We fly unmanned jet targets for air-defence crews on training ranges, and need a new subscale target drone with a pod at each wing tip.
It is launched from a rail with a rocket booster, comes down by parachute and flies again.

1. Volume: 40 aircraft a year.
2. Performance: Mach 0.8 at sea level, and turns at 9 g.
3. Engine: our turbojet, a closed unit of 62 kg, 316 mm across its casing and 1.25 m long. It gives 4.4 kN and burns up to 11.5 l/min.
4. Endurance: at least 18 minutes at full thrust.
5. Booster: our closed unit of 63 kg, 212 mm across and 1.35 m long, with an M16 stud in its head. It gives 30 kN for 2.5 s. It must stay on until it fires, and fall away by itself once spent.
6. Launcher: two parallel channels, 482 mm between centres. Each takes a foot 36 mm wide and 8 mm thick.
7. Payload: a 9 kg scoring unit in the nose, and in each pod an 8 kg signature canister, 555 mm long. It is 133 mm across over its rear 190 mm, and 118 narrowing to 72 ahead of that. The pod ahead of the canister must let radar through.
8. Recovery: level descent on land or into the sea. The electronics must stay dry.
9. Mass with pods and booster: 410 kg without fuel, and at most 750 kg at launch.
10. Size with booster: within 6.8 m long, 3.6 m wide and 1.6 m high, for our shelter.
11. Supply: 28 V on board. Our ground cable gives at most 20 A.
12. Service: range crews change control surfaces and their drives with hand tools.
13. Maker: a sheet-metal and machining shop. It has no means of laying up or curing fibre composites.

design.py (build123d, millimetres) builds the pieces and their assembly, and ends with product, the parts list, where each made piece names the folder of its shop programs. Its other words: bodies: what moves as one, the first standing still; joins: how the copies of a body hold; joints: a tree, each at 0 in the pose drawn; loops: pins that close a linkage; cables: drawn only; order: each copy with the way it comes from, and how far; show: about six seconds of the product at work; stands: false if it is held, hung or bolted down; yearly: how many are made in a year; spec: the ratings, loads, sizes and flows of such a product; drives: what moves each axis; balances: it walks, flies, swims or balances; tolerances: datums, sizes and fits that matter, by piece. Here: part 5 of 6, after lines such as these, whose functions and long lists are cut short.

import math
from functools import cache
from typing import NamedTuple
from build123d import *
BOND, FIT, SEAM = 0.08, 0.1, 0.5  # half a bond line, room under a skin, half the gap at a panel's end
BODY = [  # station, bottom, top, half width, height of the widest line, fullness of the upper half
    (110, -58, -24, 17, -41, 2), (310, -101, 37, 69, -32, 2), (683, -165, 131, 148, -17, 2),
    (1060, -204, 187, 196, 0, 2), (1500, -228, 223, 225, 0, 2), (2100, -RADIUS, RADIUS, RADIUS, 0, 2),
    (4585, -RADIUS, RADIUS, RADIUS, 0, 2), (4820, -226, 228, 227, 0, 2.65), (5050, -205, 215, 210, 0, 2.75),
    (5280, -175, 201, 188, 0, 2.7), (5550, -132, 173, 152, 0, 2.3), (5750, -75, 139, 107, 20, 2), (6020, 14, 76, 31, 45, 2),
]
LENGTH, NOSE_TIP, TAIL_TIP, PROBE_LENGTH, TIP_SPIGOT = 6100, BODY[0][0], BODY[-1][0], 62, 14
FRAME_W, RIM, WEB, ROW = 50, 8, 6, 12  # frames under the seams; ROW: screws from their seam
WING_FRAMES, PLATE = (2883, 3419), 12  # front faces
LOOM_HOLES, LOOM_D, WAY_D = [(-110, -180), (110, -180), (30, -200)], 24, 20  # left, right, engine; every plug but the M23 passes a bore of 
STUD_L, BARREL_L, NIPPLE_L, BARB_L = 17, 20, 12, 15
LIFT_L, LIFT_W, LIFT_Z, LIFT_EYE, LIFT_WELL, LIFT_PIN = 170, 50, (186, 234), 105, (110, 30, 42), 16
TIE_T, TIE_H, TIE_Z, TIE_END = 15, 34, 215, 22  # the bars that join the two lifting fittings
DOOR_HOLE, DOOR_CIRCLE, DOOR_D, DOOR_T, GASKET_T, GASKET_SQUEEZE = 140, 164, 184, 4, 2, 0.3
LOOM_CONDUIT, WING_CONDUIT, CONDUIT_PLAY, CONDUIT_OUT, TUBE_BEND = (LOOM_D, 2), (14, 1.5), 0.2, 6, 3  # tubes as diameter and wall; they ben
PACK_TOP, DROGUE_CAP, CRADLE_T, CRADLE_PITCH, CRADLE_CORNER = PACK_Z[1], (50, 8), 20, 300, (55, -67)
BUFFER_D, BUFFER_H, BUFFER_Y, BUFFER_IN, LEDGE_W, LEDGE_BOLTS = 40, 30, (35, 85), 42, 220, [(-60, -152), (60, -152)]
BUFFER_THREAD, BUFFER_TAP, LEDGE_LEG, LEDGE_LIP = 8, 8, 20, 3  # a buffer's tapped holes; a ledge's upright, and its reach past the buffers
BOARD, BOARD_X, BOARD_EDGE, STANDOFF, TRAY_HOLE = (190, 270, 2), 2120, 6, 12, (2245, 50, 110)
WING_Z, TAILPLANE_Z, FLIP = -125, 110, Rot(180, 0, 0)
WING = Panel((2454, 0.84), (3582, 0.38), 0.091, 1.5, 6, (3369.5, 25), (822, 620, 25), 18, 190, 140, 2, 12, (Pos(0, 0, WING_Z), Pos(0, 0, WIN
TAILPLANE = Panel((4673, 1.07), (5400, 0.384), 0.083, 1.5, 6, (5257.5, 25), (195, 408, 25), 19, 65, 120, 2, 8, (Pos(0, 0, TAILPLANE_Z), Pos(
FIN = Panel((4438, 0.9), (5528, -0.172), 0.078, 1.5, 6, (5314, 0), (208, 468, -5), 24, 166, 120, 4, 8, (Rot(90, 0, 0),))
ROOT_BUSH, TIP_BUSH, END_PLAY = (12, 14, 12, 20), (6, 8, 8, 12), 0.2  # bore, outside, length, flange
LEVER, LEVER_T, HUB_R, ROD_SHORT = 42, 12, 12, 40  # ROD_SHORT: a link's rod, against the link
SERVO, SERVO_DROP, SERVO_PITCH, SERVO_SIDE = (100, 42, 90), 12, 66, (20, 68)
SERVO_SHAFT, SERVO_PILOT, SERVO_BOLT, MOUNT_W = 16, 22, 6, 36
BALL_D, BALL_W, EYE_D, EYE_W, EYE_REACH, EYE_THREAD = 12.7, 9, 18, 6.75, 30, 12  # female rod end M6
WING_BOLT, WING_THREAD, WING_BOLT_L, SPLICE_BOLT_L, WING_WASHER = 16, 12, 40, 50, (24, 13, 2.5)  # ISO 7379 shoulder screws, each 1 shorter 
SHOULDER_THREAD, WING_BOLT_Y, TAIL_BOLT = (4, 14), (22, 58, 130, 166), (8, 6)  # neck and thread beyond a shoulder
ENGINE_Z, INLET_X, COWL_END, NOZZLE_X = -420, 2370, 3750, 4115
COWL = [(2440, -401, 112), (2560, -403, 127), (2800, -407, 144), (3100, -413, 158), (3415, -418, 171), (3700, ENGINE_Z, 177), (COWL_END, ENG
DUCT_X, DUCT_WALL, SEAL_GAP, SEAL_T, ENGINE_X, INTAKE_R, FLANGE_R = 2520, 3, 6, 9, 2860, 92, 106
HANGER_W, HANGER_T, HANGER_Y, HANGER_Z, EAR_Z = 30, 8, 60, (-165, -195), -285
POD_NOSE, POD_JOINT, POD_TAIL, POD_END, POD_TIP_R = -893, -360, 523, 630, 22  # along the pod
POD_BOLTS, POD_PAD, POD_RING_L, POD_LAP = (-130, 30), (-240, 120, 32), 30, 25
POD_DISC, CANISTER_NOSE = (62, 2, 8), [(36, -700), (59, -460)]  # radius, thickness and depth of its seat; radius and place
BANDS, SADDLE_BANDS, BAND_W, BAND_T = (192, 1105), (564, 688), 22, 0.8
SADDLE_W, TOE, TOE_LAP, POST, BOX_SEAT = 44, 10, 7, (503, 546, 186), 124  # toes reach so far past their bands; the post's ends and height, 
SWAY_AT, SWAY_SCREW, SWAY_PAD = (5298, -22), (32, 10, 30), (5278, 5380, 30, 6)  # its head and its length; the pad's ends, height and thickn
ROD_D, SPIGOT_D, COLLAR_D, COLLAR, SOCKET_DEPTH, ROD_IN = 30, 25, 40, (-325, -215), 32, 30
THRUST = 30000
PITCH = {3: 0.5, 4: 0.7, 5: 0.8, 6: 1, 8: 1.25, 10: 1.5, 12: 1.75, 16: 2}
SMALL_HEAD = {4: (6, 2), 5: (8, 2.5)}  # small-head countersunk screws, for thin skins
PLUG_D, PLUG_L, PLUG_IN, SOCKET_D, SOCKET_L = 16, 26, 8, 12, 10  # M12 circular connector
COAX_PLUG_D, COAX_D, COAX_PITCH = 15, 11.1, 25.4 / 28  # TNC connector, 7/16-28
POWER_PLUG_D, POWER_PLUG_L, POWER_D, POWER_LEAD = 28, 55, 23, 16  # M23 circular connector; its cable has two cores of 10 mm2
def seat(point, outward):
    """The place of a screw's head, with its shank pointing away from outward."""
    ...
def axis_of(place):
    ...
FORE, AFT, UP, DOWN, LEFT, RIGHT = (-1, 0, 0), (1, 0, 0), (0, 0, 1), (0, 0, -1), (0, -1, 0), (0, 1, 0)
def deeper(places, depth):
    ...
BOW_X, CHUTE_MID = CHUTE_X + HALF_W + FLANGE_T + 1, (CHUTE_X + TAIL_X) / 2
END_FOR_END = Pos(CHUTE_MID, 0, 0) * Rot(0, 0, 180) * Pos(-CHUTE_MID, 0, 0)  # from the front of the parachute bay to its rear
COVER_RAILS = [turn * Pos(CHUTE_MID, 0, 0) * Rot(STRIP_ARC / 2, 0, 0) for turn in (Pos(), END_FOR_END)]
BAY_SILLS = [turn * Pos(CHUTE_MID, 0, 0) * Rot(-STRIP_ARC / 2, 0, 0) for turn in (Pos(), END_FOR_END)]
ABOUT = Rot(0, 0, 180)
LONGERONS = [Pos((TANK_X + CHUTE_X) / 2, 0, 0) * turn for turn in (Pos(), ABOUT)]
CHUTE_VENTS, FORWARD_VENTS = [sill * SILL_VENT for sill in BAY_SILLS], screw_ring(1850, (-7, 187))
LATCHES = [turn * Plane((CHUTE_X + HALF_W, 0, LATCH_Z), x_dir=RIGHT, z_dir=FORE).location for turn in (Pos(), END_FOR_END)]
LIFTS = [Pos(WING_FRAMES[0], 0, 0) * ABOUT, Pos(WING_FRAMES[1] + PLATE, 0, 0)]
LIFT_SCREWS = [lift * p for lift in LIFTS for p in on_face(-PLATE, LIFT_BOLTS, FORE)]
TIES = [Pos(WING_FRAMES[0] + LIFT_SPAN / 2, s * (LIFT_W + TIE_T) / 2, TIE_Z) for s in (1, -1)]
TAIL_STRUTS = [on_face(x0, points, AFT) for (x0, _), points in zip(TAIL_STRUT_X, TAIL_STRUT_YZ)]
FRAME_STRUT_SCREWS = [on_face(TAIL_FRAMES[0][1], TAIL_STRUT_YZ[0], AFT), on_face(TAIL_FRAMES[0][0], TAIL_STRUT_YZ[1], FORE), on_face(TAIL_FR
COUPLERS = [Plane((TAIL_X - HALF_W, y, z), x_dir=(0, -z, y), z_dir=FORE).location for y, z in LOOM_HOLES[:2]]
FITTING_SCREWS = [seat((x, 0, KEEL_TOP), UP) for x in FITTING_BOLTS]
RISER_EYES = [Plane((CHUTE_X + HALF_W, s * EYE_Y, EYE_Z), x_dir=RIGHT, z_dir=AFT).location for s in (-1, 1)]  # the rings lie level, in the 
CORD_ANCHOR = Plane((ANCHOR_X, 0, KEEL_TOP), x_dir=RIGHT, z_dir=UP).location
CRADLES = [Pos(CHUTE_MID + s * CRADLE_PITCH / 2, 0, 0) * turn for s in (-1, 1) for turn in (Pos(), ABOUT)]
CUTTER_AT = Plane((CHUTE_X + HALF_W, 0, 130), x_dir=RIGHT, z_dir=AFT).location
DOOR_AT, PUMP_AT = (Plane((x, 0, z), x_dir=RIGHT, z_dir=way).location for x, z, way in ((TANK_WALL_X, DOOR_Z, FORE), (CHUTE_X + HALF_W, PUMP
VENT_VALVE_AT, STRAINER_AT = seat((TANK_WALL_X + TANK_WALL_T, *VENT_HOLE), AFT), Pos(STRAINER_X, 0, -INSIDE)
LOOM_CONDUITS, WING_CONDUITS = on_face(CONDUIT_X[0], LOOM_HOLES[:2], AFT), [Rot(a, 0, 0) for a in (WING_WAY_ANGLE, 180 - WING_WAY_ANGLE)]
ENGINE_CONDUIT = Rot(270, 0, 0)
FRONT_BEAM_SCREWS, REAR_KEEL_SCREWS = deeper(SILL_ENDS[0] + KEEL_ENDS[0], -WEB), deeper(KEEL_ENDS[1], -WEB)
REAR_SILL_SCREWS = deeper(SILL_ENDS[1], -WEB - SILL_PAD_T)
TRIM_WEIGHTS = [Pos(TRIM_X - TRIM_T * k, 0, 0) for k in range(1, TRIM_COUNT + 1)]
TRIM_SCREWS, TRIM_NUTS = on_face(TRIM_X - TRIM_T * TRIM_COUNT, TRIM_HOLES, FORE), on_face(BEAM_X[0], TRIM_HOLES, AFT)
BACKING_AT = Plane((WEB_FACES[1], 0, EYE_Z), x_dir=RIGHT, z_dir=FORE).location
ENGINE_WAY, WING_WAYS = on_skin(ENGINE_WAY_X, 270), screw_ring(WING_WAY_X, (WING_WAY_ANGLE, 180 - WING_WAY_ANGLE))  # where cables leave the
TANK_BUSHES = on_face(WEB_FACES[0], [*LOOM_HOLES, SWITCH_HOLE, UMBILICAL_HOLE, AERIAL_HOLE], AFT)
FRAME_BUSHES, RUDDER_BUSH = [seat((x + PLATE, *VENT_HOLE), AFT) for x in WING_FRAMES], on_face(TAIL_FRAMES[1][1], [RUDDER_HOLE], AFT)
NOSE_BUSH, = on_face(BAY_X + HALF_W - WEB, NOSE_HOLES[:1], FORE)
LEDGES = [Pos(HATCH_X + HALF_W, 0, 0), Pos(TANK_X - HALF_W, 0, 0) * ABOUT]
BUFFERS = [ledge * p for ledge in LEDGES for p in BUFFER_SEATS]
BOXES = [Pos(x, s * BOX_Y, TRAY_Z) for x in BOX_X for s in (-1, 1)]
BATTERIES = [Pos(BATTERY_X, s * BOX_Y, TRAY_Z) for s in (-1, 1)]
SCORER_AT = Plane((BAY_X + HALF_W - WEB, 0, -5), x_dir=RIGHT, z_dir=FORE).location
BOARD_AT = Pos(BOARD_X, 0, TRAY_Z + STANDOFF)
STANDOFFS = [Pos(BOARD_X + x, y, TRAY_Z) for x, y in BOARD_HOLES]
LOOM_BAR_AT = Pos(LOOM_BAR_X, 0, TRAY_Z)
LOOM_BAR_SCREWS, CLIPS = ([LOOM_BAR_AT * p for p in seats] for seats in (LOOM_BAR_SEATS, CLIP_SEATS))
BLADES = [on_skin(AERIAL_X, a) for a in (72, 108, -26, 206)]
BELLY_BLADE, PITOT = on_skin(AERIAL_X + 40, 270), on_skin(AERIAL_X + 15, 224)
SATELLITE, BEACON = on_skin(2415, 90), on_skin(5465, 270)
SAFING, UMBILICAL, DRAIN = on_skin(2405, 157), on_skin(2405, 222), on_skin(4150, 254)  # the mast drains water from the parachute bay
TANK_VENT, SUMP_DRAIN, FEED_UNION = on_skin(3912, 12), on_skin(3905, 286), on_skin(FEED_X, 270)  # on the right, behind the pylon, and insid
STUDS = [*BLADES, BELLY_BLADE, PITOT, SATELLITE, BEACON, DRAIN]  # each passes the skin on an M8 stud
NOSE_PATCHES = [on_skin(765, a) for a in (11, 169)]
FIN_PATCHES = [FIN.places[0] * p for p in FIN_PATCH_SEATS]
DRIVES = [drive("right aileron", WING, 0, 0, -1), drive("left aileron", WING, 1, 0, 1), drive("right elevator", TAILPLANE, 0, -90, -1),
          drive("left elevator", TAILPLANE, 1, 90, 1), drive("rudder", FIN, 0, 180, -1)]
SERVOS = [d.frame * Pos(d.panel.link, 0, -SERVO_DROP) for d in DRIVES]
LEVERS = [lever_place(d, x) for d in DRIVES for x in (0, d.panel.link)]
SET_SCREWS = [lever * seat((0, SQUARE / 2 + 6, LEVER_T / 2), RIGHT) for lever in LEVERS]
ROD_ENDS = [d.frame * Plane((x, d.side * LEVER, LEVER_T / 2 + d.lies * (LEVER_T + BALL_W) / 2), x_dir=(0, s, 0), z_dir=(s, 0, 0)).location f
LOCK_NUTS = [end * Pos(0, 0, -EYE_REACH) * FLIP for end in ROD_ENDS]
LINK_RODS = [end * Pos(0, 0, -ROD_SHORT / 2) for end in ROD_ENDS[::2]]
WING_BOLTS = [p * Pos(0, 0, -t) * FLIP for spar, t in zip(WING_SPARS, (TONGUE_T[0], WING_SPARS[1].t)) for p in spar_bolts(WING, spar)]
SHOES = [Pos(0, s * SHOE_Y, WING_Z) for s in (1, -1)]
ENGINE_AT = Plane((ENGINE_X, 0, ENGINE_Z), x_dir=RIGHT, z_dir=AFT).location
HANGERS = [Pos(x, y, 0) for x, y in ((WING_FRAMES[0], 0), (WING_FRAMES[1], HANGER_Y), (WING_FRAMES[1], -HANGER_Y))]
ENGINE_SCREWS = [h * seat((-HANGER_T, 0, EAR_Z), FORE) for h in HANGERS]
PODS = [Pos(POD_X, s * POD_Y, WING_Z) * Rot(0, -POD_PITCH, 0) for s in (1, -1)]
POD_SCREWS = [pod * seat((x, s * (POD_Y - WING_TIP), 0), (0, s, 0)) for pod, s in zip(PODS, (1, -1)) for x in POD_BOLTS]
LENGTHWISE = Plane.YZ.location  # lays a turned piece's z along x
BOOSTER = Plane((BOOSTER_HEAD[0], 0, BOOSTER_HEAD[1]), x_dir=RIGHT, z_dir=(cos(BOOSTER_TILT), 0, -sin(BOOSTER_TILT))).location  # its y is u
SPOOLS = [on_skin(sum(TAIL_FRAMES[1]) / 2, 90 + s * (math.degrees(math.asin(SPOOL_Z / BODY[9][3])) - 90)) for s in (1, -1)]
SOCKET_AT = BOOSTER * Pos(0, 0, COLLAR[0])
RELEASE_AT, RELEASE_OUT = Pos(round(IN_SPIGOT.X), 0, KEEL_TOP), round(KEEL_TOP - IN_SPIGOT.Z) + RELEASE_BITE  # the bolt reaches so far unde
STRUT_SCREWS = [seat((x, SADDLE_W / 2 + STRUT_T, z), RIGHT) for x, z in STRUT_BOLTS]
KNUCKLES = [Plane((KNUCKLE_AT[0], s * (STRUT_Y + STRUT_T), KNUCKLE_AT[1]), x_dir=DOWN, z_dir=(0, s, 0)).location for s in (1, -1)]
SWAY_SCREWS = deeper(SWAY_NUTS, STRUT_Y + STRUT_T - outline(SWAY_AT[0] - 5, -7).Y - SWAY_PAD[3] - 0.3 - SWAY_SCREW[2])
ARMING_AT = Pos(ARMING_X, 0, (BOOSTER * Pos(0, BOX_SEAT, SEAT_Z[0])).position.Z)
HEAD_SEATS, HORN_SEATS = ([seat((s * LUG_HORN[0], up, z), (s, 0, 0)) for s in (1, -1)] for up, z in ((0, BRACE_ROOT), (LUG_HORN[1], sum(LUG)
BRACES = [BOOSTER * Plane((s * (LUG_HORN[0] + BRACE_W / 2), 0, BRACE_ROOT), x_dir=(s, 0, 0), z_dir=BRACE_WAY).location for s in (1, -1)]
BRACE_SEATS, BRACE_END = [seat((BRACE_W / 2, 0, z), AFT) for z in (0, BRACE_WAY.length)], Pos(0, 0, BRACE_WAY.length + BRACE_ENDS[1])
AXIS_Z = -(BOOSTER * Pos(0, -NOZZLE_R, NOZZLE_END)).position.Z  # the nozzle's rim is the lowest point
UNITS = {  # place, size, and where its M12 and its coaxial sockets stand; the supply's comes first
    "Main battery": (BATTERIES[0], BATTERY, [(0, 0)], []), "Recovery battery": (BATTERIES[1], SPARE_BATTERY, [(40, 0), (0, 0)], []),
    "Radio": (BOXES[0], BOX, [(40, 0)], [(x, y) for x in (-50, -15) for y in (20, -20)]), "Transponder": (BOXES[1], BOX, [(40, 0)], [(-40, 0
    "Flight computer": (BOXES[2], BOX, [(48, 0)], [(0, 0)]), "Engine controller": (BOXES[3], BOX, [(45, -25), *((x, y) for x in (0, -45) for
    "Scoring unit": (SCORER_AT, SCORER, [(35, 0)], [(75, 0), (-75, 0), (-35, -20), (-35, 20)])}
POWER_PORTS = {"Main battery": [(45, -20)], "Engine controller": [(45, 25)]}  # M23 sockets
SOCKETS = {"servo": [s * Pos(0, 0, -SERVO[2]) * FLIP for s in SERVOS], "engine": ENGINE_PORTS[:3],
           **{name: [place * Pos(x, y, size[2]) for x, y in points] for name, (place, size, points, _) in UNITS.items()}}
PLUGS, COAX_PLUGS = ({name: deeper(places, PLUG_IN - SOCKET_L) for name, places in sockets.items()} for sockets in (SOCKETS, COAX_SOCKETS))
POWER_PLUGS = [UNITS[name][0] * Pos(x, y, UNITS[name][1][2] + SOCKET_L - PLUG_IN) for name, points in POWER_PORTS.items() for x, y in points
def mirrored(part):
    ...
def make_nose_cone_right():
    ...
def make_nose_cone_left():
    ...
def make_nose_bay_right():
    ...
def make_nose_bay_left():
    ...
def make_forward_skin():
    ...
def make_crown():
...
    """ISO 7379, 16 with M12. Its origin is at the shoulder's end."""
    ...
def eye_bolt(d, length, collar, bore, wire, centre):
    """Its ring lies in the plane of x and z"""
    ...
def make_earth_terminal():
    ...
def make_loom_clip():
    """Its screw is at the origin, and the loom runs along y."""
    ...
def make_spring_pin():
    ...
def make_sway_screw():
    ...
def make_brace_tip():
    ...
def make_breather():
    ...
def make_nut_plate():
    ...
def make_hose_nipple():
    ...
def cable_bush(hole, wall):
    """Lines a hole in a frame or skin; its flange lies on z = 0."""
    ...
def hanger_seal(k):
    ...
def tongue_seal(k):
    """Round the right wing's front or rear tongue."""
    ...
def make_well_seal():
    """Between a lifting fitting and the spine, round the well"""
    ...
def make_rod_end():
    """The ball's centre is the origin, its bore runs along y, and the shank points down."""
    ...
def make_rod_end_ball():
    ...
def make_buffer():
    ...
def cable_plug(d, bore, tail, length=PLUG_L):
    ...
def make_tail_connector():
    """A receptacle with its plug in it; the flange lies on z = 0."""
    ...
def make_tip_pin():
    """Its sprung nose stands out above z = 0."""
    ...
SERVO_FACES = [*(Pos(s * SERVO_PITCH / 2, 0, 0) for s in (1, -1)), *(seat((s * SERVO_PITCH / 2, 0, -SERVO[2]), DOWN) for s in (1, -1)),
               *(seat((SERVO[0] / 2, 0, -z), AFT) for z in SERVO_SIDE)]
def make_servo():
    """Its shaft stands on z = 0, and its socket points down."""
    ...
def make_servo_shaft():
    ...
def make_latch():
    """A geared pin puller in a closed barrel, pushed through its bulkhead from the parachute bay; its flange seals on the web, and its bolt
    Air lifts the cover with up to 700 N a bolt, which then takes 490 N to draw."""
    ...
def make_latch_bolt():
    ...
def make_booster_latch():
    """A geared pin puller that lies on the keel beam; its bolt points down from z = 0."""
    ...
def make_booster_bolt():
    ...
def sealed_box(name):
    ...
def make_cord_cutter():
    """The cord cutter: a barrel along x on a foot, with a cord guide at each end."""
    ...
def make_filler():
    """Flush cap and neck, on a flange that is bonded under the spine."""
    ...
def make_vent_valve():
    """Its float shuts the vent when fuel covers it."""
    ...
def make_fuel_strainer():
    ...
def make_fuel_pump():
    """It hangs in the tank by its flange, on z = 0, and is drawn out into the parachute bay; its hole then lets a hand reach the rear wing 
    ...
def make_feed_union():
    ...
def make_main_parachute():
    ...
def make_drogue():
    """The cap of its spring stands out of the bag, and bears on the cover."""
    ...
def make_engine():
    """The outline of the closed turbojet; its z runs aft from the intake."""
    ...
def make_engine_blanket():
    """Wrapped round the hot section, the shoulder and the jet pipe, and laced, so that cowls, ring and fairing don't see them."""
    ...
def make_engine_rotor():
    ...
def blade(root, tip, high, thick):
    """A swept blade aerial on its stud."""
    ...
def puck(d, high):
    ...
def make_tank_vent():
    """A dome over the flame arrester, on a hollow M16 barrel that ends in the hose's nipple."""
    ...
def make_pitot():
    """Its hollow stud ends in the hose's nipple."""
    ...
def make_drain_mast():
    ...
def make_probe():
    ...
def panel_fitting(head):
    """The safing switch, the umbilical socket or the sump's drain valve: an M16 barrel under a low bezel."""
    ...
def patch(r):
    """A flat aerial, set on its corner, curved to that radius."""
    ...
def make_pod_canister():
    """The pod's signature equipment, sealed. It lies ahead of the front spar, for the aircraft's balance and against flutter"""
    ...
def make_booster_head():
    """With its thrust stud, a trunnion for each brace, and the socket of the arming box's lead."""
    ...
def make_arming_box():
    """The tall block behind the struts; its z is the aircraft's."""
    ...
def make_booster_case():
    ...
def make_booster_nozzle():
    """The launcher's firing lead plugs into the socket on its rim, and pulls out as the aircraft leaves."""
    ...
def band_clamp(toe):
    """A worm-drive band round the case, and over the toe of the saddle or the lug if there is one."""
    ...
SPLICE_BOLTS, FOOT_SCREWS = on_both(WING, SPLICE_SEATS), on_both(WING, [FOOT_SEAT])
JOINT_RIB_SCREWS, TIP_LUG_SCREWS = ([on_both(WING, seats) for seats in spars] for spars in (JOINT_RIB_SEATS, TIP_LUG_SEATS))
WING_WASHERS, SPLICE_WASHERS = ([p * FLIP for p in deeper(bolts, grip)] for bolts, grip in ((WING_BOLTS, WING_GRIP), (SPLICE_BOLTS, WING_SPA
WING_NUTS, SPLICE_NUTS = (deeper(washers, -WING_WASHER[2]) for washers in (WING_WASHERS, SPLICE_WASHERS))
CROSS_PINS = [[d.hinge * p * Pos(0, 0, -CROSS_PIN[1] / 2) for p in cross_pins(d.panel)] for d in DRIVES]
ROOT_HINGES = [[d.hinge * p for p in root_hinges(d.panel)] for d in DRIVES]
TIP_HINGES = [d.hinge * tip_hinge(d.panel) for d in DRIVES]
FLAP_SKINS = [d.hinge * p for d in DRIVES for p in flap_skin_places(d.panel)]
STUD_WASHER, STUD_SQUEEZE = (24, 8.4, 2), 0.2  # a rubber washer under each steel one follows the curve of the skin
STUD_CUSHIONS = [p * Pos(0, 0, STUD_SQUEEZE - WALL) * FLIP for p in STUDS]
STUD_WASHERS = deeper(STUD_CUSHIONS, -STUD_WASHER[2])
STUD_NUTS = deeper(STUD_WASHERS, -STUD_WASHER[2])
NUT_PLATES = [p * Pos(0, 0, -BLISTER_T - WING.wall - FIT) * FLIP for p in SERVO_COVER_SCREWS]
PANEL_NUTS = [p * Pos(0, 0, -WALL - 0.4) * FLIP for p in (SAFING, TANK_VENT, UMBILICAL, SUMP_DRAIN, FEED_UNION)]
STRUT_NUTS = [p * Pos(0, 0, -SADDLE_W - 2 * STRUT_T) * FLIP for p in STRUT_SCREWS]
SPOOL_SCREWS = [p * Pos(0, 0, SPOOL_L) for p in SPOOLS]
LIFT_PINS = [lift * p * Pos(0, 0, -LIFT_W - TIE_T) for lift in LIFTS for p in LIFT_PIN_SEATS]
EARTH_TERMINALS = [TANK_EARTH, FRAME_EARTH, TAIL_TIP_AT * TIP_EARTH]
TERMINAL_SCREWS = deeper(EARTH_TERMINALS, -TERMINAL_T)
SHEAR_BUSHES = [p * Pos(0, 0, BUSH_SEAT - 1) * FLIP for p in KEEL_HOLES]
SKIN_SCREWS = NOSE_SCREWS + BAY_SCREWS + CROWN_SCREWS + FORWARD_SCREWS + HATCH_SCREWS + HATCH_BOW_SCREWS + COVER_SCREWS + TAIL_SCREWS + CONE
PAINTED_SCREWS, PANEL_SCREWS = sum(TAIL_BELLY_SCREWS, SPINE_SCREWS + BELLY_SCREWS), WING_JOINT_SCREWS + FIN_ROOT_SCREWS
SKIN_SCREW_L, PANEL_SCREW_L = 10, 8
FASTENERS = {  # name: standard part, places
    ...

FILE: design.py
    "Beam screw": ("ISO4762 M8x25", FRONT_BEAM_SCREWS + REAR_KEEL_SCREWS),
    "Sill screw": ("ISO4762 M8x35", REAR_SILL_SCREWS),
    "Front lug screw": ("ISO4762 M8x35", TIP_LUG_SCREWS[0]),
    "Foot screw": ("ISO4762 M8x30", FOOT_SCREWS),
    "Trim bolt": ("ISO4762 M8x55", TRIM_SCREWS),
    "Frame strut screw": ("ISO4762 M8x30", sum(FRAME_STRUT_SCREWS, [])),
    "Lifting screw": ("ISO4762 M10x30", LIFT_SCREWS),
    "Spool screw": ("ISO4762 M8x45", SPOOL_SCREWS),
    "Strut bolt": ("ISO4762 M8x80", STRUT_SCREWS),
    "Pod bolt": ("ISO4762 M8x170", POD_SCREWS),
    "Engine bolt": ("ISO4762 M10x20", ENGINE_SCREWS),
    "Keel bolt": ("ISO4762 M10x60", FITTING_SCREWS),
    "Set screw": ("ISO4026 M4x6", SET_SCREWS),
    "Jam nut": ("ISO4035 M6", LOCK_NUTS),
    "Lock nut": ("ISO7040 M8", STRUT_NUTS + STUD_NUTS + TRIM_NUTS),
    "Wing washer": ("ISO7089 M12", WING_WASHERS + SPLICE_WASHERS),
    "Panel nut": ("ISO4035 M16", PANEL_NUTS),
    "Lifting pin": ("ISO2338 16x80", LIFT_PINS),
}


def at(places, piece):
    return [p * piece for p in places]


def fitted(name, piece):
    return at(FASTENERS[name][1], piece)


def on_axis(x, z, way):
    return seat((x, 0, z), way)


if __name__ == "__main__":
    right_wing, left_wing = WING.places
    right_tail, left_tail = TAILPLANE.places
    fin, = FIN.places
    hinges = [d.hinge for d in DRIVES]
    assembly = Compound(children=[
        make_belly_skin(),  # Belly skin-1
        make_spine_skin(),  # Spine skin-1
        make_forward_skin(),  # Forward skin-1
        make_crown(),  # Crown-1
        make_hatch(),  # Hatch-1
        make_hatch_bow(),  # Hatch bow-1
        make_nose_bay_right(),  # Nose bay right-1
        make_nose_bay_left(),  # Nose bay left-1
        make_nose_cone_right(),  # Nose cone right-1
        make_nose_cone_left(),  # Nose cone left-1
        on_axis(NOSE_TIP - 2 * BOND, BODY[0][4], FORE) * make_nose_tip(),  # Nose tip-1
        on_axis(PROBE_LENGTH - 2 * BOND, BODY[0][4], FORE) * make_probe(),  # Probe-1
        on_axis(NOSE_TIP - 2 * BOND + TIP_SPIGOT, BODY[0][4], AFT) * make_hose_nipple(),  # Hose nipple-1
        make_parachute_cover(),  # Parachute cover-1
        make_tail_upper_skin(),  # Tail upper skin-1
        make_tail_lower_skin(),  # Tail lower skin-1
        make_tail_cone_right(),  # Tail cone right-1
        make_tail_cone_left(),  # Tail cone left-1
        TAIL_TIP_AT * make_tail_tip(),  # Tail tip-1
        make_vent_scoop_right(),  # Vent scoop right-1
        make_vent_scoop_left(),  # Vent scoop left-1
        make_nose_ring(),  # Nose ring-1
        make_bay_frame(),  # Bay frame-1
        make_hatch_frame(),  # Hatch frame-1
        make_tank_bulkhead(),  # Tank bulkhead-1
        *at([Pos(x, 0, 0) for x in WING_FRAMES], make_wing_frame()),  # Wing frame
        make_parachute_bulkhead(),  # Parachute bulkhead-1
        make_tail_bulkhead(),  # Tail bulkhead-1
        make_front_tail_frame(),  # Front tail frame-1
        make_rear_tail_frame(),  # Rear tail frame-1
        make_tail_ring(),  # Tail ring-1
        *at(TAIL_STRUTS[0], make_front_tail_strut()),  # Front tail strut
        *at(TAIL_STRUTS[1], make_rear_tail_strut()),  # Rear tail strut
        *at(LONGERONS, make_longeron()),  # Longeron
        *at(BAY_SILLS, make_bay_sill()),  # Bay sill
        make_hatch_sill_right(),  # Hatch sill right-1
        make_hatch_sill_left(),  # Hatch sill left-1
        make_forward_keel(),  # Forward keel-1
        *at(TRIM_WEIGHTS, make_trim_weight()),  # Trim weight
        *at(COVER_RAILS, make_cover_rail()),  # Cover rail
        *at([Pos(), END_FOR_END], make_cover_bow()),  # Cover bow
        *at(LATCHES, make_latch()),  # Latch
        *at(LATCHES, make_latch_bolt()),  # Latch bolt
        *at(LIFTS, make_lifting_fitting()),  # Lifting fitting
        *at(TIES, make_lifting_tie()),  # Lifting tie
        make_keel_beam(),  # Keel beam-1
        *at(SHEAR_BUSHES, make_keel_spacer()),  # Keel spacer
        *at(RISER_EYES, eye_bolt(16, 24, 35, 35, 14, 33)),  # Riser eye
        BACKING_AT * make_eye_backing(),  # Eye backing-1
        CORD_ANCHOR * eye_bolt(10, 17, 25, 25, 10, 22.5),  # Cord anchor-1
        *at(TANK_BUSHES, cable_bush(LOOM_D, WEB)),  # Web bush
        *at(FRAME_BUSHES + RUDDER_BUSH, cable_bush(LOOM_D, PLATE)),  # Plate bush
        *at(WING_WAYS, cable_bush(WING_CONDUIT[0] - 2 * WING_CONDUIT[1], PLATE)),  # Wing conduit bush
        ENGINE_WAY * cable_bush(LOOM_D - 2 * LOOM_CONDUIT[1], PLATE),  # Engine conduit bush-1
        *at(FORWARD_VENTS, make_breather()),  # Breather
        hanger_seal(0),  # Front hanger seal-1
        *at([Pos(), Pos(HANGER_SLOTS[1].x, 0, 0) * ABOUT * Pos(-HANGER_SLOTS[1].x, 0, 0)], hanger_seal(1)),  # Rear hanger seal
        tongue_seal(0),  # Front tongue seal right-1
        mirrored(tongue_seal(0)),  # Front tongue seal left-1
        tongue_seal(1),  # Rear tongue seal right-1
        mirrored(tongue_seal(1)),  # Rear tongue seal left-1
        *at(LIFTS, make_well_seal()),  # Well seal
        *at(EARTH_TERMINALS, make_earth_terminal()),  # Earth terminal
        *at(COUPLERS, make_tail_connector()),  # Tail connector
        NOSE_BUSH * cable_bush(2 * LOOM_D, WEB),  # Nose bush-1
        Pos(CHUTE_MID, 0, 0) * make_main_parachute(),  # Main parachute-1
        Pos(CHUTE_MID, 0, PACK_TOP) * make_drogue(),  # Drogue-1
        CUTTER_AT * make_cord_cutter(),  # Cord cutter-1
        *at(CRADLES, make_parachute_cradle()),  # Parachute cradle
        make_tank_wall(),  # Tank wall-1
        DOOR_AT * make_door_gasket(),  # Door gasket-1
        DOOR_AT * Pos(0, 0, GASKET_T - GASKET_SQUEEZE) * make_tank_door(),  # Tank door-1
        *at(LOOM_CONDUITS, make_loom_conduit()),  # Loom conduit
        *at(WING_CONDUITS, make_wing_conduit()),  # Wing conduit
        ENGINE_CONDUIT * make_engine_conduit(),  # Engine conduit-1
        make_filler(),  # Filler-1
        VENT_VALVE_AT * make_vent_valve(),  # Vent valve-1
        make_fuel_strainer(),  # Fuel strainer-1

        PUMP_AT * make_fuel_pump(),  # Fuel pump-1
        FEED_UNION * make_feed_union(),  # Feed union-1
        SUMP_DRAIN * panel_fitting(26),  # Sump drain-1
        *at(LEDGES, make_tray_ledge()),  # Tray ledge
        *at(BUFFERS, make_buffer()),  # Buffer
        make_tray(),  # Tray-1
        BATTERIES[0] * sealed_box("Main battery"),  # Main battery-1
        BATTERIES[1] * sealed_box("Recovery battery"),  # Recovery battery-1
        BOXES[0] * sealed_box("Radio"),  # Radio-1
        BOXES[1] * sealed_box("Transponder"),  # Transponder-1
        BOXES[2] * sealed_box("Flight computer"),  # Flight computer-1
        BOXES[3] * sealed_box("Engine controller"),  # Engine controller-1
        SCORER_AT * sealed_box("Scoring unit"),  # Scoring unit-1
        *at(STANDOFFS, make_standoff()),  # Standoff
        BOARD_AT * make_distribution_board(),  # Distribution board-1
        LOOM_BAR_AT * make_loom_bar(),  # Loom bar-1
        *at(CLIPS, make_loom_clip()),  # Loom clip
        *at(sum(PLUGS.values(), []), cable_plug(PLUG_D, SOCKET_D, 9)),  # Plug
        *at(sum(COAX_PLUGS.values(), []), cable_plug(COAX_PLUG_D, COAX_D, 6)),  # Coax plug
        *at(POWER_PLUGS, cable_plug(POWER_PLUG_D, POWER_D, POWER_LEAD + 3, POWER_PLUG_L)),  # Power plug
        *at(BLADES, blade(110, 70, 28, 16)),  # Blade aerial
        BELLY_BLADE * blade(55, 30, 55, 14),  # Belly aerial-1
        PITOT * make_pitot(),  # Pitot mast-1
        SATELLITE * puck(86, 12),  # Satellite aerial-1
        BEACON * puck(48, 18),  # Beacon-1
        TANK_VENT * make_tank_vent(),  # Tank vent-1
        DRAIN * make_drain_mast(),  # Drain mast-1
        SAFING * panel_fitting(44),  # Safing switch-1
        UMBILICAL * panel_fitting(28),  # Umbilical socket-1
        *at(NOSE_PATCHES, patch(172)),  # Nose patch aerial
        *at(FIN_PATCHES, patch(20000)),  # Fin patch aerial
        right_wing * make_inner_upper_skin_right(),  # Inner upper skin right-1
        right_wing * make_inner_upper_skin_left(),  # Inner upper skin left-1
        right_wing * make_inner_lower_skin_right(),  # Inner lower skin right-1
        right_wing * make_inner_lower_skin_left(),  # Inner lower skin left-1
        *at(WING.places, make_outer_skin_a()),  # Outer skin A
        *at(WING.places, make_outer_skin_b()),  # Outer skin B
        *at(WING.places, make_wing_front_spar()),  # Wing front spar
        *at(WING.places, make_wing_rear_spar()),  # Wing rear spar
        *at(WING.places, make_root_fitting()),  # Root fitting
        *at(SHOES, make_rail_shoe()),  # Rail shoe
        *at(WING.places, make_root_rib()),  # Root rib
        *at(WING.places, make_joint_rib()),  # Joint rib
        right_wing * make_tip_rib_right(),  # Tip rib right-1
        left_wing * make_tip_rib_left(),  # Tip rib left-1
        right_wing * make_wing_blister_right(),  # Wing blister right-1
        right_wing * make_wing_blister_left(),  # Wing blister left-1
        *at(WING.places, make_joint_cuff()),  # Joint cuff
        right_wing * make_servo_cover_right(),  # Servo cover right-1
        right_wing * make_servo_cover_left(),  # Servo cover left-1
        right_tail * make_tailplane_upper_skin_right(),  # Tailplane upper skin right-1
        right_tail * make_tailplane_upper_skin_left(),  # Tailplane upper skin left-1
        right_tail * make_tailplane_lower_skin_right(),  # Tailplane lower skin right-1
        right_tail * make_tailplane_lower_skin_left(),  # Tailplane lower skin left-1
        *at(TAILPLANE.places, make_tailplane_front_spar()),  # Tailplane front spar
        *at(TAILPLANE.places, make_tailplane_rear_spar()),  # Tailplane rear spar
        *at(TAILPLANE.places, make_tailplane_rib()),  # Tailplane rib
        *at(TAILPLANE.places, make_tailplane_cap()),  # Tailplane cap
        fin * make_fin_skin_left(),  # Fin skin left-1
        fin * make_fin_skin_right(),  # Fin skin right-1
        fin * make_fin_front_spar(),  # Fin front spar-1
        fin * make_fin_rear_spar(),  # Fin rear spar-1
        fin * make_fin_nose_rib(),  # Fin nose rib-1
        fin * make_fin_box_rib(),  # Fin box rib-1
        fin * make_fin_cap(),  # Fin cap-1
        *at(hinges[:2], make_aileron()),  # Aileron
        *at(hinges[2:4], make_elevator()),  # Elevator
        hinges[4] * make_rudder(),  # Rudder-1
        *at(hinges[:2], make_aileron_core()),  # Aileron core
        *at(hinges[2:4], make_elevator_core()),  # Elevator core
        hinges[4] * make_rudder_core(),  # Rudder core-1
        *at(FLAP_SKINS[:4], make_aileron_skin()),  # Aileron skin
        *at(FLAP_SKINS[4:8], make_elevator_skin()),  # Elevator skin
        *at(FLAP_SKINS[8:], make_rudder_skin()),  # Rudder skin
        *at(hinges[:2], make_aileron_shaft()),  # Aileron shaft
        *at(hinges[2:4], make_elevator_shaft()),  # Elevator shaft
        hinges[4] * make_rudder_shaft(),  # Rudder shaft-1
        *at([d.hinge * Pos(0, 0, d.panel.flap[1]) for d in DRIVES], make_tip_pin()),  # Tip pin
        *at(sum(ROOT_HINGES, []), make_root_hinge()),  # Root hinge
        *at([h * FLIP for h in sum(ROOT_HINGES, [])], bush(*ROOT_BUSH)),  # Root bush
        *at(TIP_HINGES, make_tip_hinge()),  # Tip hinge
        *at([h * FLIP for h in TIP_HINGES], bush(*TIP_BUSH)),  # Tip bush
        *at(SERVOS, make_servo()),  # Servo
        *at(SERVOS, make_servo_shaft()),  # Servo shaft
        *at(SERVOS[:2], make_servo_mount()),  # Servo mount
        make_servo_shelf(),  # Servo shelf-1
        *at(LEVERS, make_lever()),  # Lever
        *at(ROD_ENDS, make_rod_end()),  # Rod end
        *at(ROD_ENDS, make_rod_end_ball()),  # Rod end ball
        *at(LINK_RODS[:2], pin(6, ROD_SHORT - WING.link, 0)),  # Aileron link rod
        *at(LINK_RODS[2:], pin(6, ROD_SHORT - FIN.link, 0)),  # Link rod
        ENGINE_AT * make_engine(),  # Engine-1
        ENGINE_AT * make_engine_rotor(),  # Engine rotor-1
        ENGINE_AT * make_engine_blanket(),  # Engine blanket-1
        *at(HANGERS, make_engine_hanger()),  # Engine hanger
        make_cowl_right(),  # Cowl right-1
        make_cowl_left(),  # Cowl left-1
        on_axis(INLET_X, COWL[0][1], AFT) * make_inlet_lip(),  # Inlet lip-1
        make_inlet_duct(),  # Inlet duct-1
        on_axis(ENGINE_X - SEAL_GAP, ENGINE_Z, AFT) * make_duct_seal(),  # Duct seal-1
        make_cowl_ring(),  # Cowl ring-1
        make_pylon_rail_right(),  # Pylon rail right-1
        make_pylon_rail_left(),  # Pylon rail left-1
        FAIRING_AT * make_exhaust_fairing(),  # Exhaust fairing-1
        make_heat_shield_right(),  # Heat shield right-1
        make_heat_shield_left(),  # Heat shield left-1
        *at(PODS, make_pod_tube()),  # Pod tube
        *at([pod * turn for pod in PODS for turn in (Pos(), FLIP)], make_pod_nose_half()),  # Pod nose half
        *at([pod * on_axis(POD_NOSE - 2 * BOND, 0, FORE) for pod in PODS], make_pod_tip()),  # Pod tip
        *at([pod * Pos(POD_JOINT - POD_LAP, 0, 0) * LENGTHWISE for pod in PODS], make_pod_sleeve()),  # Pod sleeve
        *at([pod * Pos(x - POD_RING_L / 2, 0, 0) * LENGTHWISE for pod in PODS for x in POD_BOLTS], make_pod_ring()),  # Pod ring
        *at([pod * Pos(POD_TAIL - POD_LAP, 0, 0) * LENGTHWISE for pod in PODS], make_pod_end()),  # Pod end
        *at([pod * Pos(POD_END - POD_DISC[2], 0, 0) * LENGTHWISE for pod in PODS], make_pod_disc()),  # Pod disc
        *at([pod * LENGTHWISE for pod in PODS], make_pod_canister()),  # Pod canister
        *at([pod * turn for pod in PODS for turn in (Pos(), FLIP)], make_pod_pad()),  # Pod pad
        make_keel_fitting(),  # Keel fitting-1
        RELEASE_AT * make_booster_latch(),  # Booster latch-1
        RELEASE_AT * make_booster_bolt(),  # Booster bolt-1
        make_keel_fairing_front(),  # Keel fairing front-1
        make_keel_fairing_rear(),  # Keel fairing rear-1
        *at(SPOOLS, make_sway_spool()),  # Sway spool
        make_sway_pad_right(),  # Sway pad right-1
        make_sway_pad_left(),  # Sway pad left-1
        BOOSTER * make_booster_head(),  # Booster head-1
        BOOSTER * make_booster_case(),  # Booster case-1
        BOOSTER * make_booster_nozzle(),  # Booster nozzle-1
        BOOSTER * make_thrust_rod(),  # Thrust rod-1
        BOOSTER * Pos(0, 0, COLLAR[1] + 25) * pin(16, -50, 0),  # Thrust stud-1
        SOCKET_AT * make_thrust_spigot(),  # Thrust spigot-1
        BOOSTER * make_saddle(),  # Saddle-1
        BOOSTER * make_stay_lug(),  # Stay lug-1
        ARMING_AT * make_arming_box(),  # Arming box-1
        *at(BRACES, make_head_brace()),  # Head brace
        *at([brace * BRACE_END for brace in BRACES], make_brace_tip()),  # Brace tip
        make_saddle_stay_right(),  # Saddle stay right-1
        make_saddle_stay_left(),  # Saddle stay left-1
        *at(KNUCKLES, make_stay_knuckle()),  # Stay knuckle
        *at(SWAY_SCREWS, make_sway_screw()),  # Sway screw
        *at([BOOSTER * Pos(0, 0, z) for z in (*SADDLE_BANDS, BANDS[0])], band_clamp(TOE)),  # Saddle band
        BOOSTER * Pos(0, 0, BANDS[1]) * band_clamp(0),  # Case band-1
        make_sway_strut_right(),  # Sway strut right-1
        make_sway_strut_left(),  # Sway strut left-1
        *at(SKIN_SCREWS, sunk_screw(5, SKIN_SCREW_L, True)),  # Skin screw
        *at(PAINTED_SCREWS, sunk_screw(5, SKIN_SCREW_L, True)),  # Painted screw
        *at(PANEL_SCREWS, sunk_screw(4, PANEL_SCREW_L, True)),  # Panel screw
        *fitted("Pod screw", sunk_screw(4, 10)),  # Pod screw
        *fitted("Fairing screw", sunk_screw(5, 30)),  # Fairing screw
        *fitted("Long fairing screw", sunk_screw(5, 45)),  # Long fairing screw
        *fitted("Front shoe screw", sunk_screw(8, 60)),  # Front shoe screw
        *fitted("Rear shoe screw", sunk_screw(8, 80)),  # Rear shoe screw
        *fitted("Door screw", cap_screw(5, 12)),  # Door screw
        *fitted("Arming box screw", cap_screw(6, 16)),  # Arming box screw
        *fitted("Brace screw", cap_screw(8, 30)),  # Brace screw
        *fitted("Knuckle screw", cap_screw(8, 20)),  # Knuckle screw
        *fitted("Sway nut", nut(10, 16, 5)),  # Sway nut
        *fitted("Hinge screw", sunk_screw(4, 16)),  # Hinge screw
        *fitted("Aileron hinge screw", sunk_screw(4, 20)),  # Aileron hinge screw
        *fitted("Earth screw", button_screw(5, 10, 9.5, 2.75)),  # Earth screw
        *fitted("Exhaust screw", button_screw(5, 10, 9.5, 2.75)),  # Exhaust screw
        *fitted("Servo cover screw", button_screw(4, 10, 7.6, 2.2)),  # Servo cover screw
        *fitted("Board screw", cap_screw(3, 6)),  # Board screw
        *fitted("Mount screw", cap_screw(5, 25)),  # Mount screw
        *fitted("Box screw", cap_screw(5, 10)),  # Box screw
        *fitted("Tail servo screw", cap_screw(SERVO_BOLT, 20)),  # Tail servo screw
        *fitted("Servo screw", cap_screw(SERVO_BOLT, 20)),  # Servo screw
        *fitted("Loom bar screw", cap_screw(5, 25)),  # Loom bar screw
        *fitted("Ledge screw", cap_screw(6, 10)),  # Ledge screw
        *fitted("Buffer screw", cap_screw(8, 10)),  # Buffer screw
        *fitted("Tray screw", cap_screw(8, 12)),  # Tray screw
        *fitted("Shelf screw", cap_screw(8, 25)),  # Shelf screw
        *fitted("Front rib screw", cap_screw(6, 35)),  # Front rib screw
        *fitted("Rear rib screw", cap_screw(6, 25)),  # Rear rib screw
        *fitted("Rear lug screw", cap_screw(6, 20)),  # Rear lug screw
        *fitted("Ring screw", sunk_screw(5, 30)),  # Ring screw
        *fitted("Link screw", cap_screw(6, 20)),  # Link screw
        *fitted("Front tail bolt", cap_screw(8, 25)),  # Front tail bolt
        *fitted("Rear tail bolt", cap_screw(6, 25)),  # Rear tail bolt
        *fitted("Frame screw", cap_screw(8, 20)),  # Frame screw
        *fitted("Bulkhead strut screw", cap_screw(8, 25)),  # Bulkhead strut screw
        *fitted("Beam screw", cap_screw(8, 25)),  # Beam screw
        *fitted("Sill screw", cap_screw(8, 35)),  # Sill screw
        *fitted("Front lug screw", cap_screw(8, 35)),  # Front lug screw
        *fitted("Foot screw", cap_screw(8, 30)),  # Foot screw
        *fitted("Trim bolt", cap_screw(8, 55)),  # Trim bolt
        *fitted("Frame strut screw", cap_screw(8, 30)),  # Frame strut screw
        *fitted("Lifting screw", cap_screw(10, 30)),  # Lifting screw
        *at(deeper(WING_BOLTS, WING_BOLT_L), shoulder_screw(WING_BOLT_L)),  # Wing bolt
        *at(deeper(SPLICE_BOLTS, SPLICE_BOLT_L), shoulder_screw(SPLICE_BOLT_L)),  # Splice bolt
        *fitted("Spool screw", cap_screw(8, 45)),  # Spool screw
        *fitted("Strut bolt", cap_screw(8, 80)),  # Strut bolt
        *fitted("Pod bolt", cap_screw(8, 170)),  # Pod bolt
        *fitted("Engine bolt", cap_screw(10, 20)),  # Engine bolt
        *fitted("Keel bolt", cap_screw(10, 60)),  # Keel bolt
        *fitted("Set screw", pin(4, -6, 0)),  # Set screw
        *fitted("Jam nut", nut(6, 10, 3)),  # Jam nut
        *fitted("Lock nut", nut(8, 13, 9.2)),  # Lock nut
        *fitted("Wing washer", washer(*WING_WASHER)),  # Wing washer
        *at(WING_NUTS + SPLICE_NUTS, nut(WING_THREAD, 18, 12)),  # Wing lock nut
        *at(STUD_CUSHIONS, washer(*STUD_WASHER)),  # Rubber washer
        *at(STUD_WASHERS, washer(*STUD_WASHER)),  # Stud washer
        *at(NUT_PLATES, make_nut_plate()),  # Nut plate
        *fitted("Panel nut", nut(16, 24, 8)),  # Panel nut
        *at(sum(CROSS_PINS, []), make_spring_pin()),  # Cross pin
        *fitted("Lifting pin", pin(LIFT_PIN, 0, LIFT_W + 2 * TIE_T)),  # Lifting pin
    ])
    assembly.move(Pos(0, 0, AXIS_Z))


# ---------------------------------------------------------------- product
ORANGE, BLACK, WHITE = "#d4401a paint", "#26262a paint", "white paint"
PC, ALUMINIUM, SHEET_ALUMINIUM, STAINLESS = "PC", "aluminium 6061-T6", "aluminium 5052-H32", "stainless steel 304"
MADE = [  # material, finish, pieces
    (SHEET_ALUMINIUM, ORANGE, ["Belly skin", "Spine skin", "Forward skin", "Crown", "Hatch", "Nose bay right", "Nose bay left", "Parachute cover", "Tail upper skin",
                               "Tail lower skin", "Tail cone right", "Tail cone left", "Inner upper skin right", "Inner upper skin left", "Inner lower skin right",
                               "Inner lower skin left", "Outer skin A", "Outer skin B", "Tailplane upper skin right", "Tailplane upper skin left",
                               "Tailplane lower skin right", "Tailplane lower skin left", "Fin skin left", "Fin skin right", "Cowl right", "Cowl left"]),
    (PC, "#e85f28 paint", ["Pod nose half", "Pod tip"]),  # a radome over the canister
    (SHEET_ALUMINIUM, BLACK, ["Nose cone right", "Nose cone left"]),
    (ALUMINIUM, ORANGE, ["Aileron", "Elevator"]),
    (ALUMINIUM, BLACK, ["Rudder"]),
    ("PA12", ORANGE, ["Tailplane cap", "Servo cover right", "Servo cover left", "Inlet lip", "Vent scoop right", "Vent scoop left"]),
    ("PA12", BLACK, ["Fin cap", "Joint cuff", "Wing blister right", "Wing blister left", "Sway pad right", "Sway pad left"]),
    (ALUMINIUM, WHITE, ["Pod pad"]),
    ("PA12", "grey plastic", ["Inlet duct"]),
    ("rubber", "black rubber", ["Parachute cradle"]),
    ("rubber NBR", "black rubber", ["Door gasket"]),
    ("foam", "black foam", ["Duct seal"]),
    ("FR4", "green", ["Distribution board"]),
    (ALUMINIUM, "aluminium", ["Nose ring", "Bay frame", "Hatch frame", "Tank bulkhead", "Tail bulkhead", "Front tail frame", "Rear tail frame", "Tail ring",
                              "Front tail strut", "Rear tail strut", "Longeron", "Bay sill", "Hatch sill right", "Hatch sill left", "Hatch bow", "Cover rail", "Cover bow",
                              "Tank wall", "Tank door", "Root rib", "Joint rib", "Tip rib right", "Tip rib left", "Tailplane rib", "Fin nose rib", "Fin box rib", "Root hinge",
                              "Tip hinge", "Servo mount", "Cowl ring", "Pylon rail right", "Pylon rail left", "Pod sleeve", "Pod ring", "Pod end",
                              "Forward keel", "Loom bar", "Loom conduit"]),
    (ALUMINIUM, BLACK, ["Nose tip", "Lifting fitting", "Saddle", "Stay lug", "Head brace"]),
    (ALUMINIUM, ORANGE, ["Tail tip", "Keel fairing front", "Keel fairing rear"]),
    (ALUMINIUM, WHITE, ["Pod tube"]),
    ("aluminium 7075-T6", "aluminium", ["Lever", "Wing frame", "Parachute bulkhead", "Lifting tie", "Wing front spar", "Wing rear spar",
                                        "Tailplane front spar", "Tailplane rear spar", "Fin front spar", "Fin rear spar", "Root fitting", "Eye backing", "Keel beam", "Rail shoe"]),
    ("aluminium 7075-T6", BLACK, ["Keel fitting"]),
    (SHEET_ALUMINIUM, "aluminium", ["Tray", "Tray ledge", "Servo shelf", "Pod disc", "Wing conduit", "Engine conduit"]),
    ("structural steel S355", BLACK, ["Sway strut right", "Sway strut left"]),
    ("stainless steel 420", "stainless steel", ["Aileron shaft", "Elevator shaft", "Rudder shaft", "Engine hanger"]),
    (STAINLESS, "stainless steel", ["Thrust rod", "Thrust spigot", "Saddle stay right", "Saddle stay left", "Stay knuckle", "Keel spacer"]),
    (STAINLESS, "blackened steel", ["Exhaust fairing", "Heat shield right", "Heat shield left", "Sway spool"]),
    ("mild steel S235", "zinc steel", ["Trim weight"]),
    (SHEET_ALUMINIUM, ORANGE, ["Aileron skin", "Elevator skin"]),
    (SHEET_ALUMINIUM, BLACK, ["Rudder skin"]),
    ("foam", ORANGE.replace("paint", "plastic"), ["Aileron core", "Elevator core"]),
    ("foam", BLACK.replace("paint", "plastic"), ["Rudder core"]),
]


def thread(d, place, depth, male=False, pitch=None):
    """From a place, down its -z."""
    return {"male": male, "d": d, "pitch": pitch or PITCH[d], "from": list(place.position), "to": list((place * Pos(0, 0, -depth)).position)}


def socket(place, d=SOCKET_D, pitch=1):
    return thread(d, place * Pos(0, 0, SOCKET_L), SOCKET_L, True, pitch)


def unit(name, material, finish, grams, threads=()):
    return {"bought": name, "material": material, "finish": finish, "grams": grams, **({"threads": list(threads)} if threads else {})}

def boxed(piece, name, finish, grams):
    _, size, sockets, coaxial = UNITS[piece]
    return {piece: unit(name, "aluminium", finish, grams, [*(socket(Pos(*p, size[2])) for p in sockets), *(socket(Pos(*p, size[2]), COAX_D, COAX_PITCH) for p in coaxial),
                                                            *(socket(Pos(*p, size[2]), POWER_D) for p in POWER_PORTS.get(piece, []))])}


def shouldered(length, grams):
    return unit(f"shoulder screw {WING_BOLT} x {length}, M{WING_THREAD}, ISO 7379, 12.9", "alloy steel 12.9", "blackened steel", grams, [thread(WING_THREAD, Pos(0, 0, -SHOULDER_THREAD[0]), SHOULDER_THREAD[1], True)])


def small_head(d, length, finish, grams):
    cone = (SMALL_HEAD[d][0] - d) / 2
    return unit(f"small-head countersunk socket screw M{d} x {length}, head {SMALL_HEAD[d][0]}, A4, with locking patch", "stainless steel", finish, grams, [thread(d, Pos(0, 0, -cone), length - cone, True)])


SERVO_RATED, SERVO_PEAK, SERVO_AMPS = 40, 70, 4  # N m, and the current at the rated torque
SERVO_UNIT = f"sealed rotary servo actuator 28 V {SERVO_AMPS} A, {SERVO_RATED} N m, backlash under 0.1 degree, with position sensor"
LATCH_UNIT = "geared linear actuator as a pin puller, 28 V 28 W, 800 N, stroke 12, with sealed barrel and flange, driver and flying lead"
ENGINE_UNIT, BOOSTER_UNIT, ROD_END_UNIT = "turbojet engine with starter motor and generator 28 V, closed unit", f"launch booster (RATO), closed unit as supplied, {THRUST // 1000} kN for 2.5 s", "female rod end M6, right-hand, bore 6, 6.8 kN"
RELEASE_UNIT = "right-angle geared linear actuator as a pin puller, sealed, 28 V 28 W, 800 N, stroke 12, with driver and flying lead"
STUD = [thread(8, Pos(), STUD_L, True)]
BOUGHT = {
    "Engine": unit(ENGINE_UNIT, "stainless steel", "stainless steel", 60600, [
        *(thread(10, ENGINE_AT.inverse() * p, 16) for p in deeper(ENGINE_SCREWS, HANGER_T)), *(socket(ENGINE_AT.inverse() * p) for p in SOCKETS["engine"])]),
    "Engine rotor": unit(ENGINE_UNIT, "stainless steel", "steel", 1400),
    "Engine blanket": unit("laced insulation blanket 316 x 580 x 5, 900 C", "silica fabric", "#c8c8c4 fabric", 1250) | {"flexible": True},
    "Wing bolt": shouldered(WING_BOLT_L, 108),
    "Splice bolt": shouldered(SPLICE_BOLT_L, 124),
    "Wing lock nut": unit("all-metal lock nut DIN980 M12, class 10", "steel", "zinc steel", 17, [thread(WING_THREAD, Pos(0, 0, 12), 12)]),
    "Servo": unit(SERVO_UNIT, "aluminium", "black paint", 1800, [*(thread(SERVO_BOLT, p, 12) for p in SERVO_FACES), socket(Pos(0, 0, -SERVO[2]) * FLIP)]),
    "Servo shaft": unit(SERVO_UNIT, "stainless steel", "steel", 59),
    "Latch": unit(LATCH_UNIT, "steel", "zinc steel", 620),
    "Latch bolt": unit(LATCH_UNIT, "stainless steel", "steel", 30),
    "Booster latch": unit(RELEASE_UNIT, "aluminium", "grey paint", 380),
    "Booster bolt": unit(RELEASE_UNIT, "stainless steel", "steel", 58),
    "Skin screw": small_head(5, SKIN_SCREW_L, "stainless steel", 1.5),
    "Painted screw": small_head(5, SKIN_SCREW_L, ORANGE, 1.5),
    "Panel screw": small_head(4, PANEL_SCREW_L, "stainless steel", 0.7),
    "Rod end": unit(ROD_END_UNIT, "zinc steel", "zinc steel", 19.6, [thread(6, Pos(0, 0, EYE_THREAD - EYE_REACH), EYE_THREAD)]),
    "Rod end ball": unit(ROD_END_UNIT, "bearing steel", "chrome", 5.4),
    "Root bush": unit("flanged composite bush 12 x 14 x 12, flange 20", "mild steel strip with sintered bronze and PTFE lining", "tin-plated steel", 4.8),
    "Tip bush": unit("flanged composite bush 6 x 8 x 8, flange 12", "mild steel strip with sintered bronze and PTFE lining", "tin-plated steel", 1.8),
    "Link rod": {"bought": f"ROD M6x{FIN.link - ROD_SHORT}"},
    "Aileron link rod": {"bought": f"ROD M6x{WING.link - ROD_SHORT}"},
    "Thrust stud": {"bought": "ROD M16x50"},
    "Tip pin": unit("spring-loaded hinge pin, barrel 8 x 40, nose 6 x 10", "stainless steel", "stainless steel", 14),
    **boxed("Main battery", "sealed battery pack 28 V 20 Ah, 80 A, with protection, thermistor and enable input", "dark grey paint", 8500),
    **boxed("Recovery battery", "sealed battery pack 28 V 10 Ah with protection, thermistor and enable input", "dark grey paint", 4800),
    **boxed("Radio", "command radio 28 V 30 W, sealed, with four TNC aerial sockets", "grey paint", 2600),
    **boxed("Transponder", "transponder 28 V 20 W, sealed", "grey paint", 2400),
    **boxed("Flight computer", "flight computer 28 V 25 W, sealed, with two air ports", "#59684a paint", 2800),
    **boxed("Engine controller", "engine controller 28 V 15 W, sealed, with a 50 A power input and drivers for starter, pump and valve", "#59684a paint", 2200),
    **boxed("Scoring unit", "scoring unit 28 V 20 W, sealed, with four TNC aerial sockets", "grey paint", 9000),
    "Pod canister": unit("pod signature canister, sealed, with its own battery", "aluminium", "dark grey paint", 8000),
    "Main parachute": unit("main parachute, packed in its bag", "nylon", "#6b7048 fabric", 30000),
    "Drogue": unit("drogue parachute with a 90 N ejection spring, packed in its bag", "nylon", "#c9c3ac fabric", 3000),
    "Cord cutter": unit("electric parachute cord cutter 28 V 14 W, with driver and flying lead", "aluminium", "grey paint", 220),
    "Riser eye": unit("swivel eye bolt M16, 1500 kg in any direction, alloy steel", "alloy steel", "zinc steel", 300, [thread(16, Pos(), 24, True)]),
    "Cord anchor": unit("eye bolt DIN580 M10, 230 kg, stainless A2", "stainless steel", "stainless steel", 93, [thread(10, Pos(), 17, True)]),
    "Cross pin": unit("slotted spring pin ISO 8752 4 x 20, heavy duty, 11.24 kN", "spring steel", "oiled spring steel", 1.2) | {"flexible": True},
    "Sway screw": unit("knurled thrust screw M10 x 30, head 32", "brass", "brass", 80, [thread(10, Pos(), SWAY_SCREW[2], True)]),
    "Brace tip": unit("domed rest pin 16 x 36 on an M8 stud", "stainless steel", "stainless steel", 52, [thread(8, Pos(), 10, True)]),
    "Breather": unit("watertight membrane vent for a hole of 12", "PA6", "black plastic", 1.5),
    "Stud washer": unit("large or penny washer ISO7093 M8, 24 x 2, zinc steel", "mild steel", "zinc steel", 6.2),
    "Rubber washer": unit("EPDM washer M8, 24 x 2, 70 Shore A", "rubber", "black rubber", 1) | {"flexible": True},
    "Nut plate": unit("bonded nut plate M4, base 14", "stainless steel", "stainless steel", 2.2, [thread(4, Pos(0, 0, 6), 6)]),
    "Hose nipple": unit("hose nipple M5, for a bore of 3", "brass", "brass", 2.2, [thread(5, Pos(), 6, True)]),
    "Web bush": unit("flanged cable bush 24 x 20 x 6", "PA6", "black plastic", 1.3),
    "Plate bush": unit("flanged cable bush 24 x 20 x 12", "PA6", "black plastic", 2.3),
    "Nose bush": unit("flanged cable bush 48 x 44 x 6", "PA6", "black plastic", 2.8),
    "Wing conduit bush": unit("flanged cable bush 11 x 7 x 12", "PA6", "black plastic", 0.9),
    "Engine conduit bush": unit("flanged cable bush 20 x 16 x 12", "PA6", "black plastic", 1.9),
    **{name: unit("fuel tank sealant, polysulphide, cured in place", "rubber", "dark grey rubber", grams)
       for name, grams in (("Front hanger seal", 1), ("Rear hanger seal", 1), ("Well seal", 12), *((f"{end} tongue seal {hand}", 3) for end in ("Front", "Rear") for hand in ("right", "left")))},
    "Earth terminal": unit("crimp ring terminal M5, bare, 4-6 mm2", "copper, tinned", "tin", 1.4),
    "Loom clip": unit("cushioned loop clamp for a 20 mm loom, one M5 screw", "zinc steel", "zinc steel", 10),
    "Filler": unit("flush fuel filler 90 with sealing cap and earth lead, on a curved bonding flange", "aluminium", "dark grey paint", 320),
    "Vent valve": unit("bonded float vent valve with a 0.15 bar relief and a 12 mm nipple", "PA6", "black plastic", 30),
    "Fuel strainer": unit("bonded suction strainer 60 with a 10 mm nipple", "aluminium", "aluminium", 45),
    "Feed union": unit("bulkhead union M16 with bonded seal and two 10 mm nipples", "stainless steel", "stainless steel", 45, [thread(16, Pos(), BARREL_L, True)]),
    "Sump drain": unit("flush fuel drain valve M16 with bonded seal", "aluminium", ORANGE, 15, [thread(16, Pos(), BARREL_L, True)]),
    "Tank vent": unit("tank vent with flame arrester, on a hollow M16 barrel with a 12 mm nipple", "aluminium", ORANGE, 20, [thread(16, Pos(), BARREL_L, True)]),
    "Fuel pump": unit("in-tank fuel pump module 28 V 70 W, 14 l/min, with 1 l air trap, filter, shut-off valve that is closed at rest, flange seal and flying leads", "aluminium", "#3a5f9e paint", 2000),
    "Buffer": unit(f"rubber buffer mount {BUFFER_D} x {BUFFER_H} M{BUFFER_THREAD}, two tapped holes", "rubber", "black rubber", 81,
                   [thread(BUFFER_THREAD, Pos(0, 0, z), BUFFER_TAP) for z in (BUFFER_TAP, BUFFER_H)]),
    "Standoff": unit("hexagon standoff M3 x 12, male-female", "brass", "brass", 2.4, [thread(3, Pos(), 6, True), thread(3, Pos(0, 0, STANDOFF), STANDOFF - 4)]),
    "Plug": unit("circular cable plug M12, keyed, straight, 16 A a pin", "PA6", "black plastic", 18, [thread(SOCKET_D, Pos(0, 0, PLUG_IN), PLUG_IN, pitch=1)]),
    "Coax plug": unit("TNC cable plug, 50 ohm, straight", "brass", "nickel", 16, [thread(COAX_D, Pos(0, 0, PLUG_IN), PLUG_IN, pitch=COAX_PITCH)]),
    "Power plug": unit("circular power plug M23, keyed, straight, 6 pins of 28 A", "zinc", "nickel", 120, [thread(POWER_D, Pos(0, 0, PLUG_IN), PLUG_IN, pitch=1)]),
    "Tail connector": unit("flange receptacle 24 with its plug, 12 contacts of 7.5 A and 2 coaxial", "aluminium", "#59684a paint", 70),
    "Blade aerial": unit("blade aerial on an M8 stud", "glass laminate", "#e6dfc8 paint", 70, STUD),
    "Belly aerial": unit("transponder blade aerial on an M8 stud", "glass laminate", "#cfcabc paint", 50, STUD),
    "Satellite aerial": unit("satellite aerial on an M8 stud", "glass laminate", WHITE, 120, STUD),
    "Beacon": unit("recovery beacon with its own cell, on an M8 stud", "glass laminate", BLACK, 70, STUD),
    "Pitot mast": unit("pitot mast on a hollow M8 stud, with a nipple for a bore of 3", "stainless steel", WHITE, 90, STUD),
    "Drain mast": unit("drain mast on a hollow M8 stud", "stainless steel", "stainless steel", 25, STUD),
    "Probe": unit("air data probe M5", "stainless steel", "stainless steel", 20, [thread(5, Pos(), 9, True)]),
    "Safing switch": unit("key switch M16, four poles, 28 V 5 A, three positions: off, on, armed", "stainless steel", "stainless steel", 55, [thread(16, Pos(), BARREL_L, True)]),
    "Umbilical socket": unit("panel socket M16, 28 V 20 A", "brass", "dark grey paint", 35, [thread(16, Pos(), BARREL_L, True)]),
    "Nose patch aerial": unit("curved adhesive patch aerial 56", "glass laminate", BLACK, 8),
    "Fin patch aerial": unit("flat adhesive patch aerial 56", "glass laminate", BLACK, 8),
    "Booster head": unit(BOOSTER_UNIT, "steel", "#3d2622 paint", 9000, [thread(16, Pos(), 24, True), *(thread(8, p, 18) for p in HEAD_SEATS)]),
    "Arming box": unit("arming box of the booster, closed unit as supplied, with a keyed safety switch and two leads", "aluminium", BLACK, 600),
    "Booster case": unit(BOOSTER_UNIT, "glass laminate", "#96541c paint", 48000),
    "Booster nozzle": unit(BOOSTER_UNIT, "steel", "#dcdcd8 paint", 6000),
    "Saddle band": unit("worm-drive band clamp 220 x 22", "stainless steel", "stainless steel", 135) | {"flexible": True},
    "Case band": unit("worm-drive band clamp 212 x 22", "stainless steel", "stainless steel", 130) | {"flexible": True},
    **{name: {"bought": standard} for name, (standard, _) in FASTENERS.items()},
}
SMALL_PARTS = {**{name: places for name, (_, places) in FASTENERS.items()}, "Cross pin": sum(CROSS_PINS, []), "Stud washer": STUD_WASHERS, "Rubber washer": STUD_CUSHIONS, "Nut plate": NUT_PLATES,
               "Wing bolt": WING_BOLTS, "Splice bolt": SPLICE_BOLTS, "Wing lock nut": WING_NUTS + SPLICE_NUTS, "Trim weight": TRIM_WEIGHTS, "Earth terminal": EARTH_TERMINALS, "Loom clip": CLIPS,
               "Web bush": TANK_BUSHES, "Plate bush": FRAME_BUSHES + RUDDER_BUSH, "Nose bush": [NOSE_BUSH], "Wing conduit bush": WING_WAYS, "Engine conduit bush": [ENGINE_WAY], "Power plug": POWER_PLUGS,
               "Plug": sum(PLUGS.values(), []), "Coax plug": sum(COAX_PLUGS.values(), []), "Parachute cradle": CRADLES, "Breather": FORWARD_VENTS, "Sway screw": SWAY_SCREWS,
               "Skin screw": SKIN_SCREWS, "Painted screw": PAINTED_SCREWS, "Panel screw": PANEL_SCREWS, "Front tail strut": TAIL_STRUTS[0], "Rear tail strut": TAIL_STRUTS[1]}
COPY_AT = {id(p): f"{name}-{k}" for name, places in SMALL_PARTS.items() for k, p in enumerate(places, 1)}
HAND = ("right", "left")


def names(places):
    return [COPY_AT[id(p)] for p in places]


def copies(name, *numbers):
    return [f"{name}-{k}" for k in numbers]


def one(*pieces):
    return [f"{name}-1" for name in pieces]


def half(places, k):
    return places[k * len(places) // 2:(k + 1) * len(places) // 2]


def world(place):
    return list(place.position + Vector(0, 0, AXIS_Z))


def joined(how, these, those):
    return [[a, b, how] for a in these for b in those]


def put(what, way=None, travel=60, **more):
    return {"put": [what] if isinstance(what, str) else what, **({"from": list(way), "travel": travel} if way is not None else {}), **more}


def screw_in(places, travel=25):
    return [put(name, axis_of(p), travel) for name, p in zip(names(places), places)]


def from_above(places, travel):
    """Lowered into the open fuselage, then along its own axis."""
    return [put(name, path=[list(axis_of(p) * travel), [0, 0, 500]]) for name, p in zip(names(places), places)]


def built_aside(name, steps, way, travel, **more):
    return [{"group": name, "steps": steps}, put("@" + name, way, travel, **more)]


def studded(name, place):
    """An aerial or mast from outside, and its washer and nut from inside."""
    k = STUDS.index(place)
    return [put(name, axis_of(place), 25), *screw_in([STUD_CUSHIONS[k], STUD_WASHERS[k], STUD_NUTS[k]], 18 + NIPPLE_L * (place is PITOT))]


def earthed(k):
    """A bonding lead's terminal, and its screw."""
    return screw_in([EARTH_TERMINALS[k], TERMINAL_SCREWS[k]])
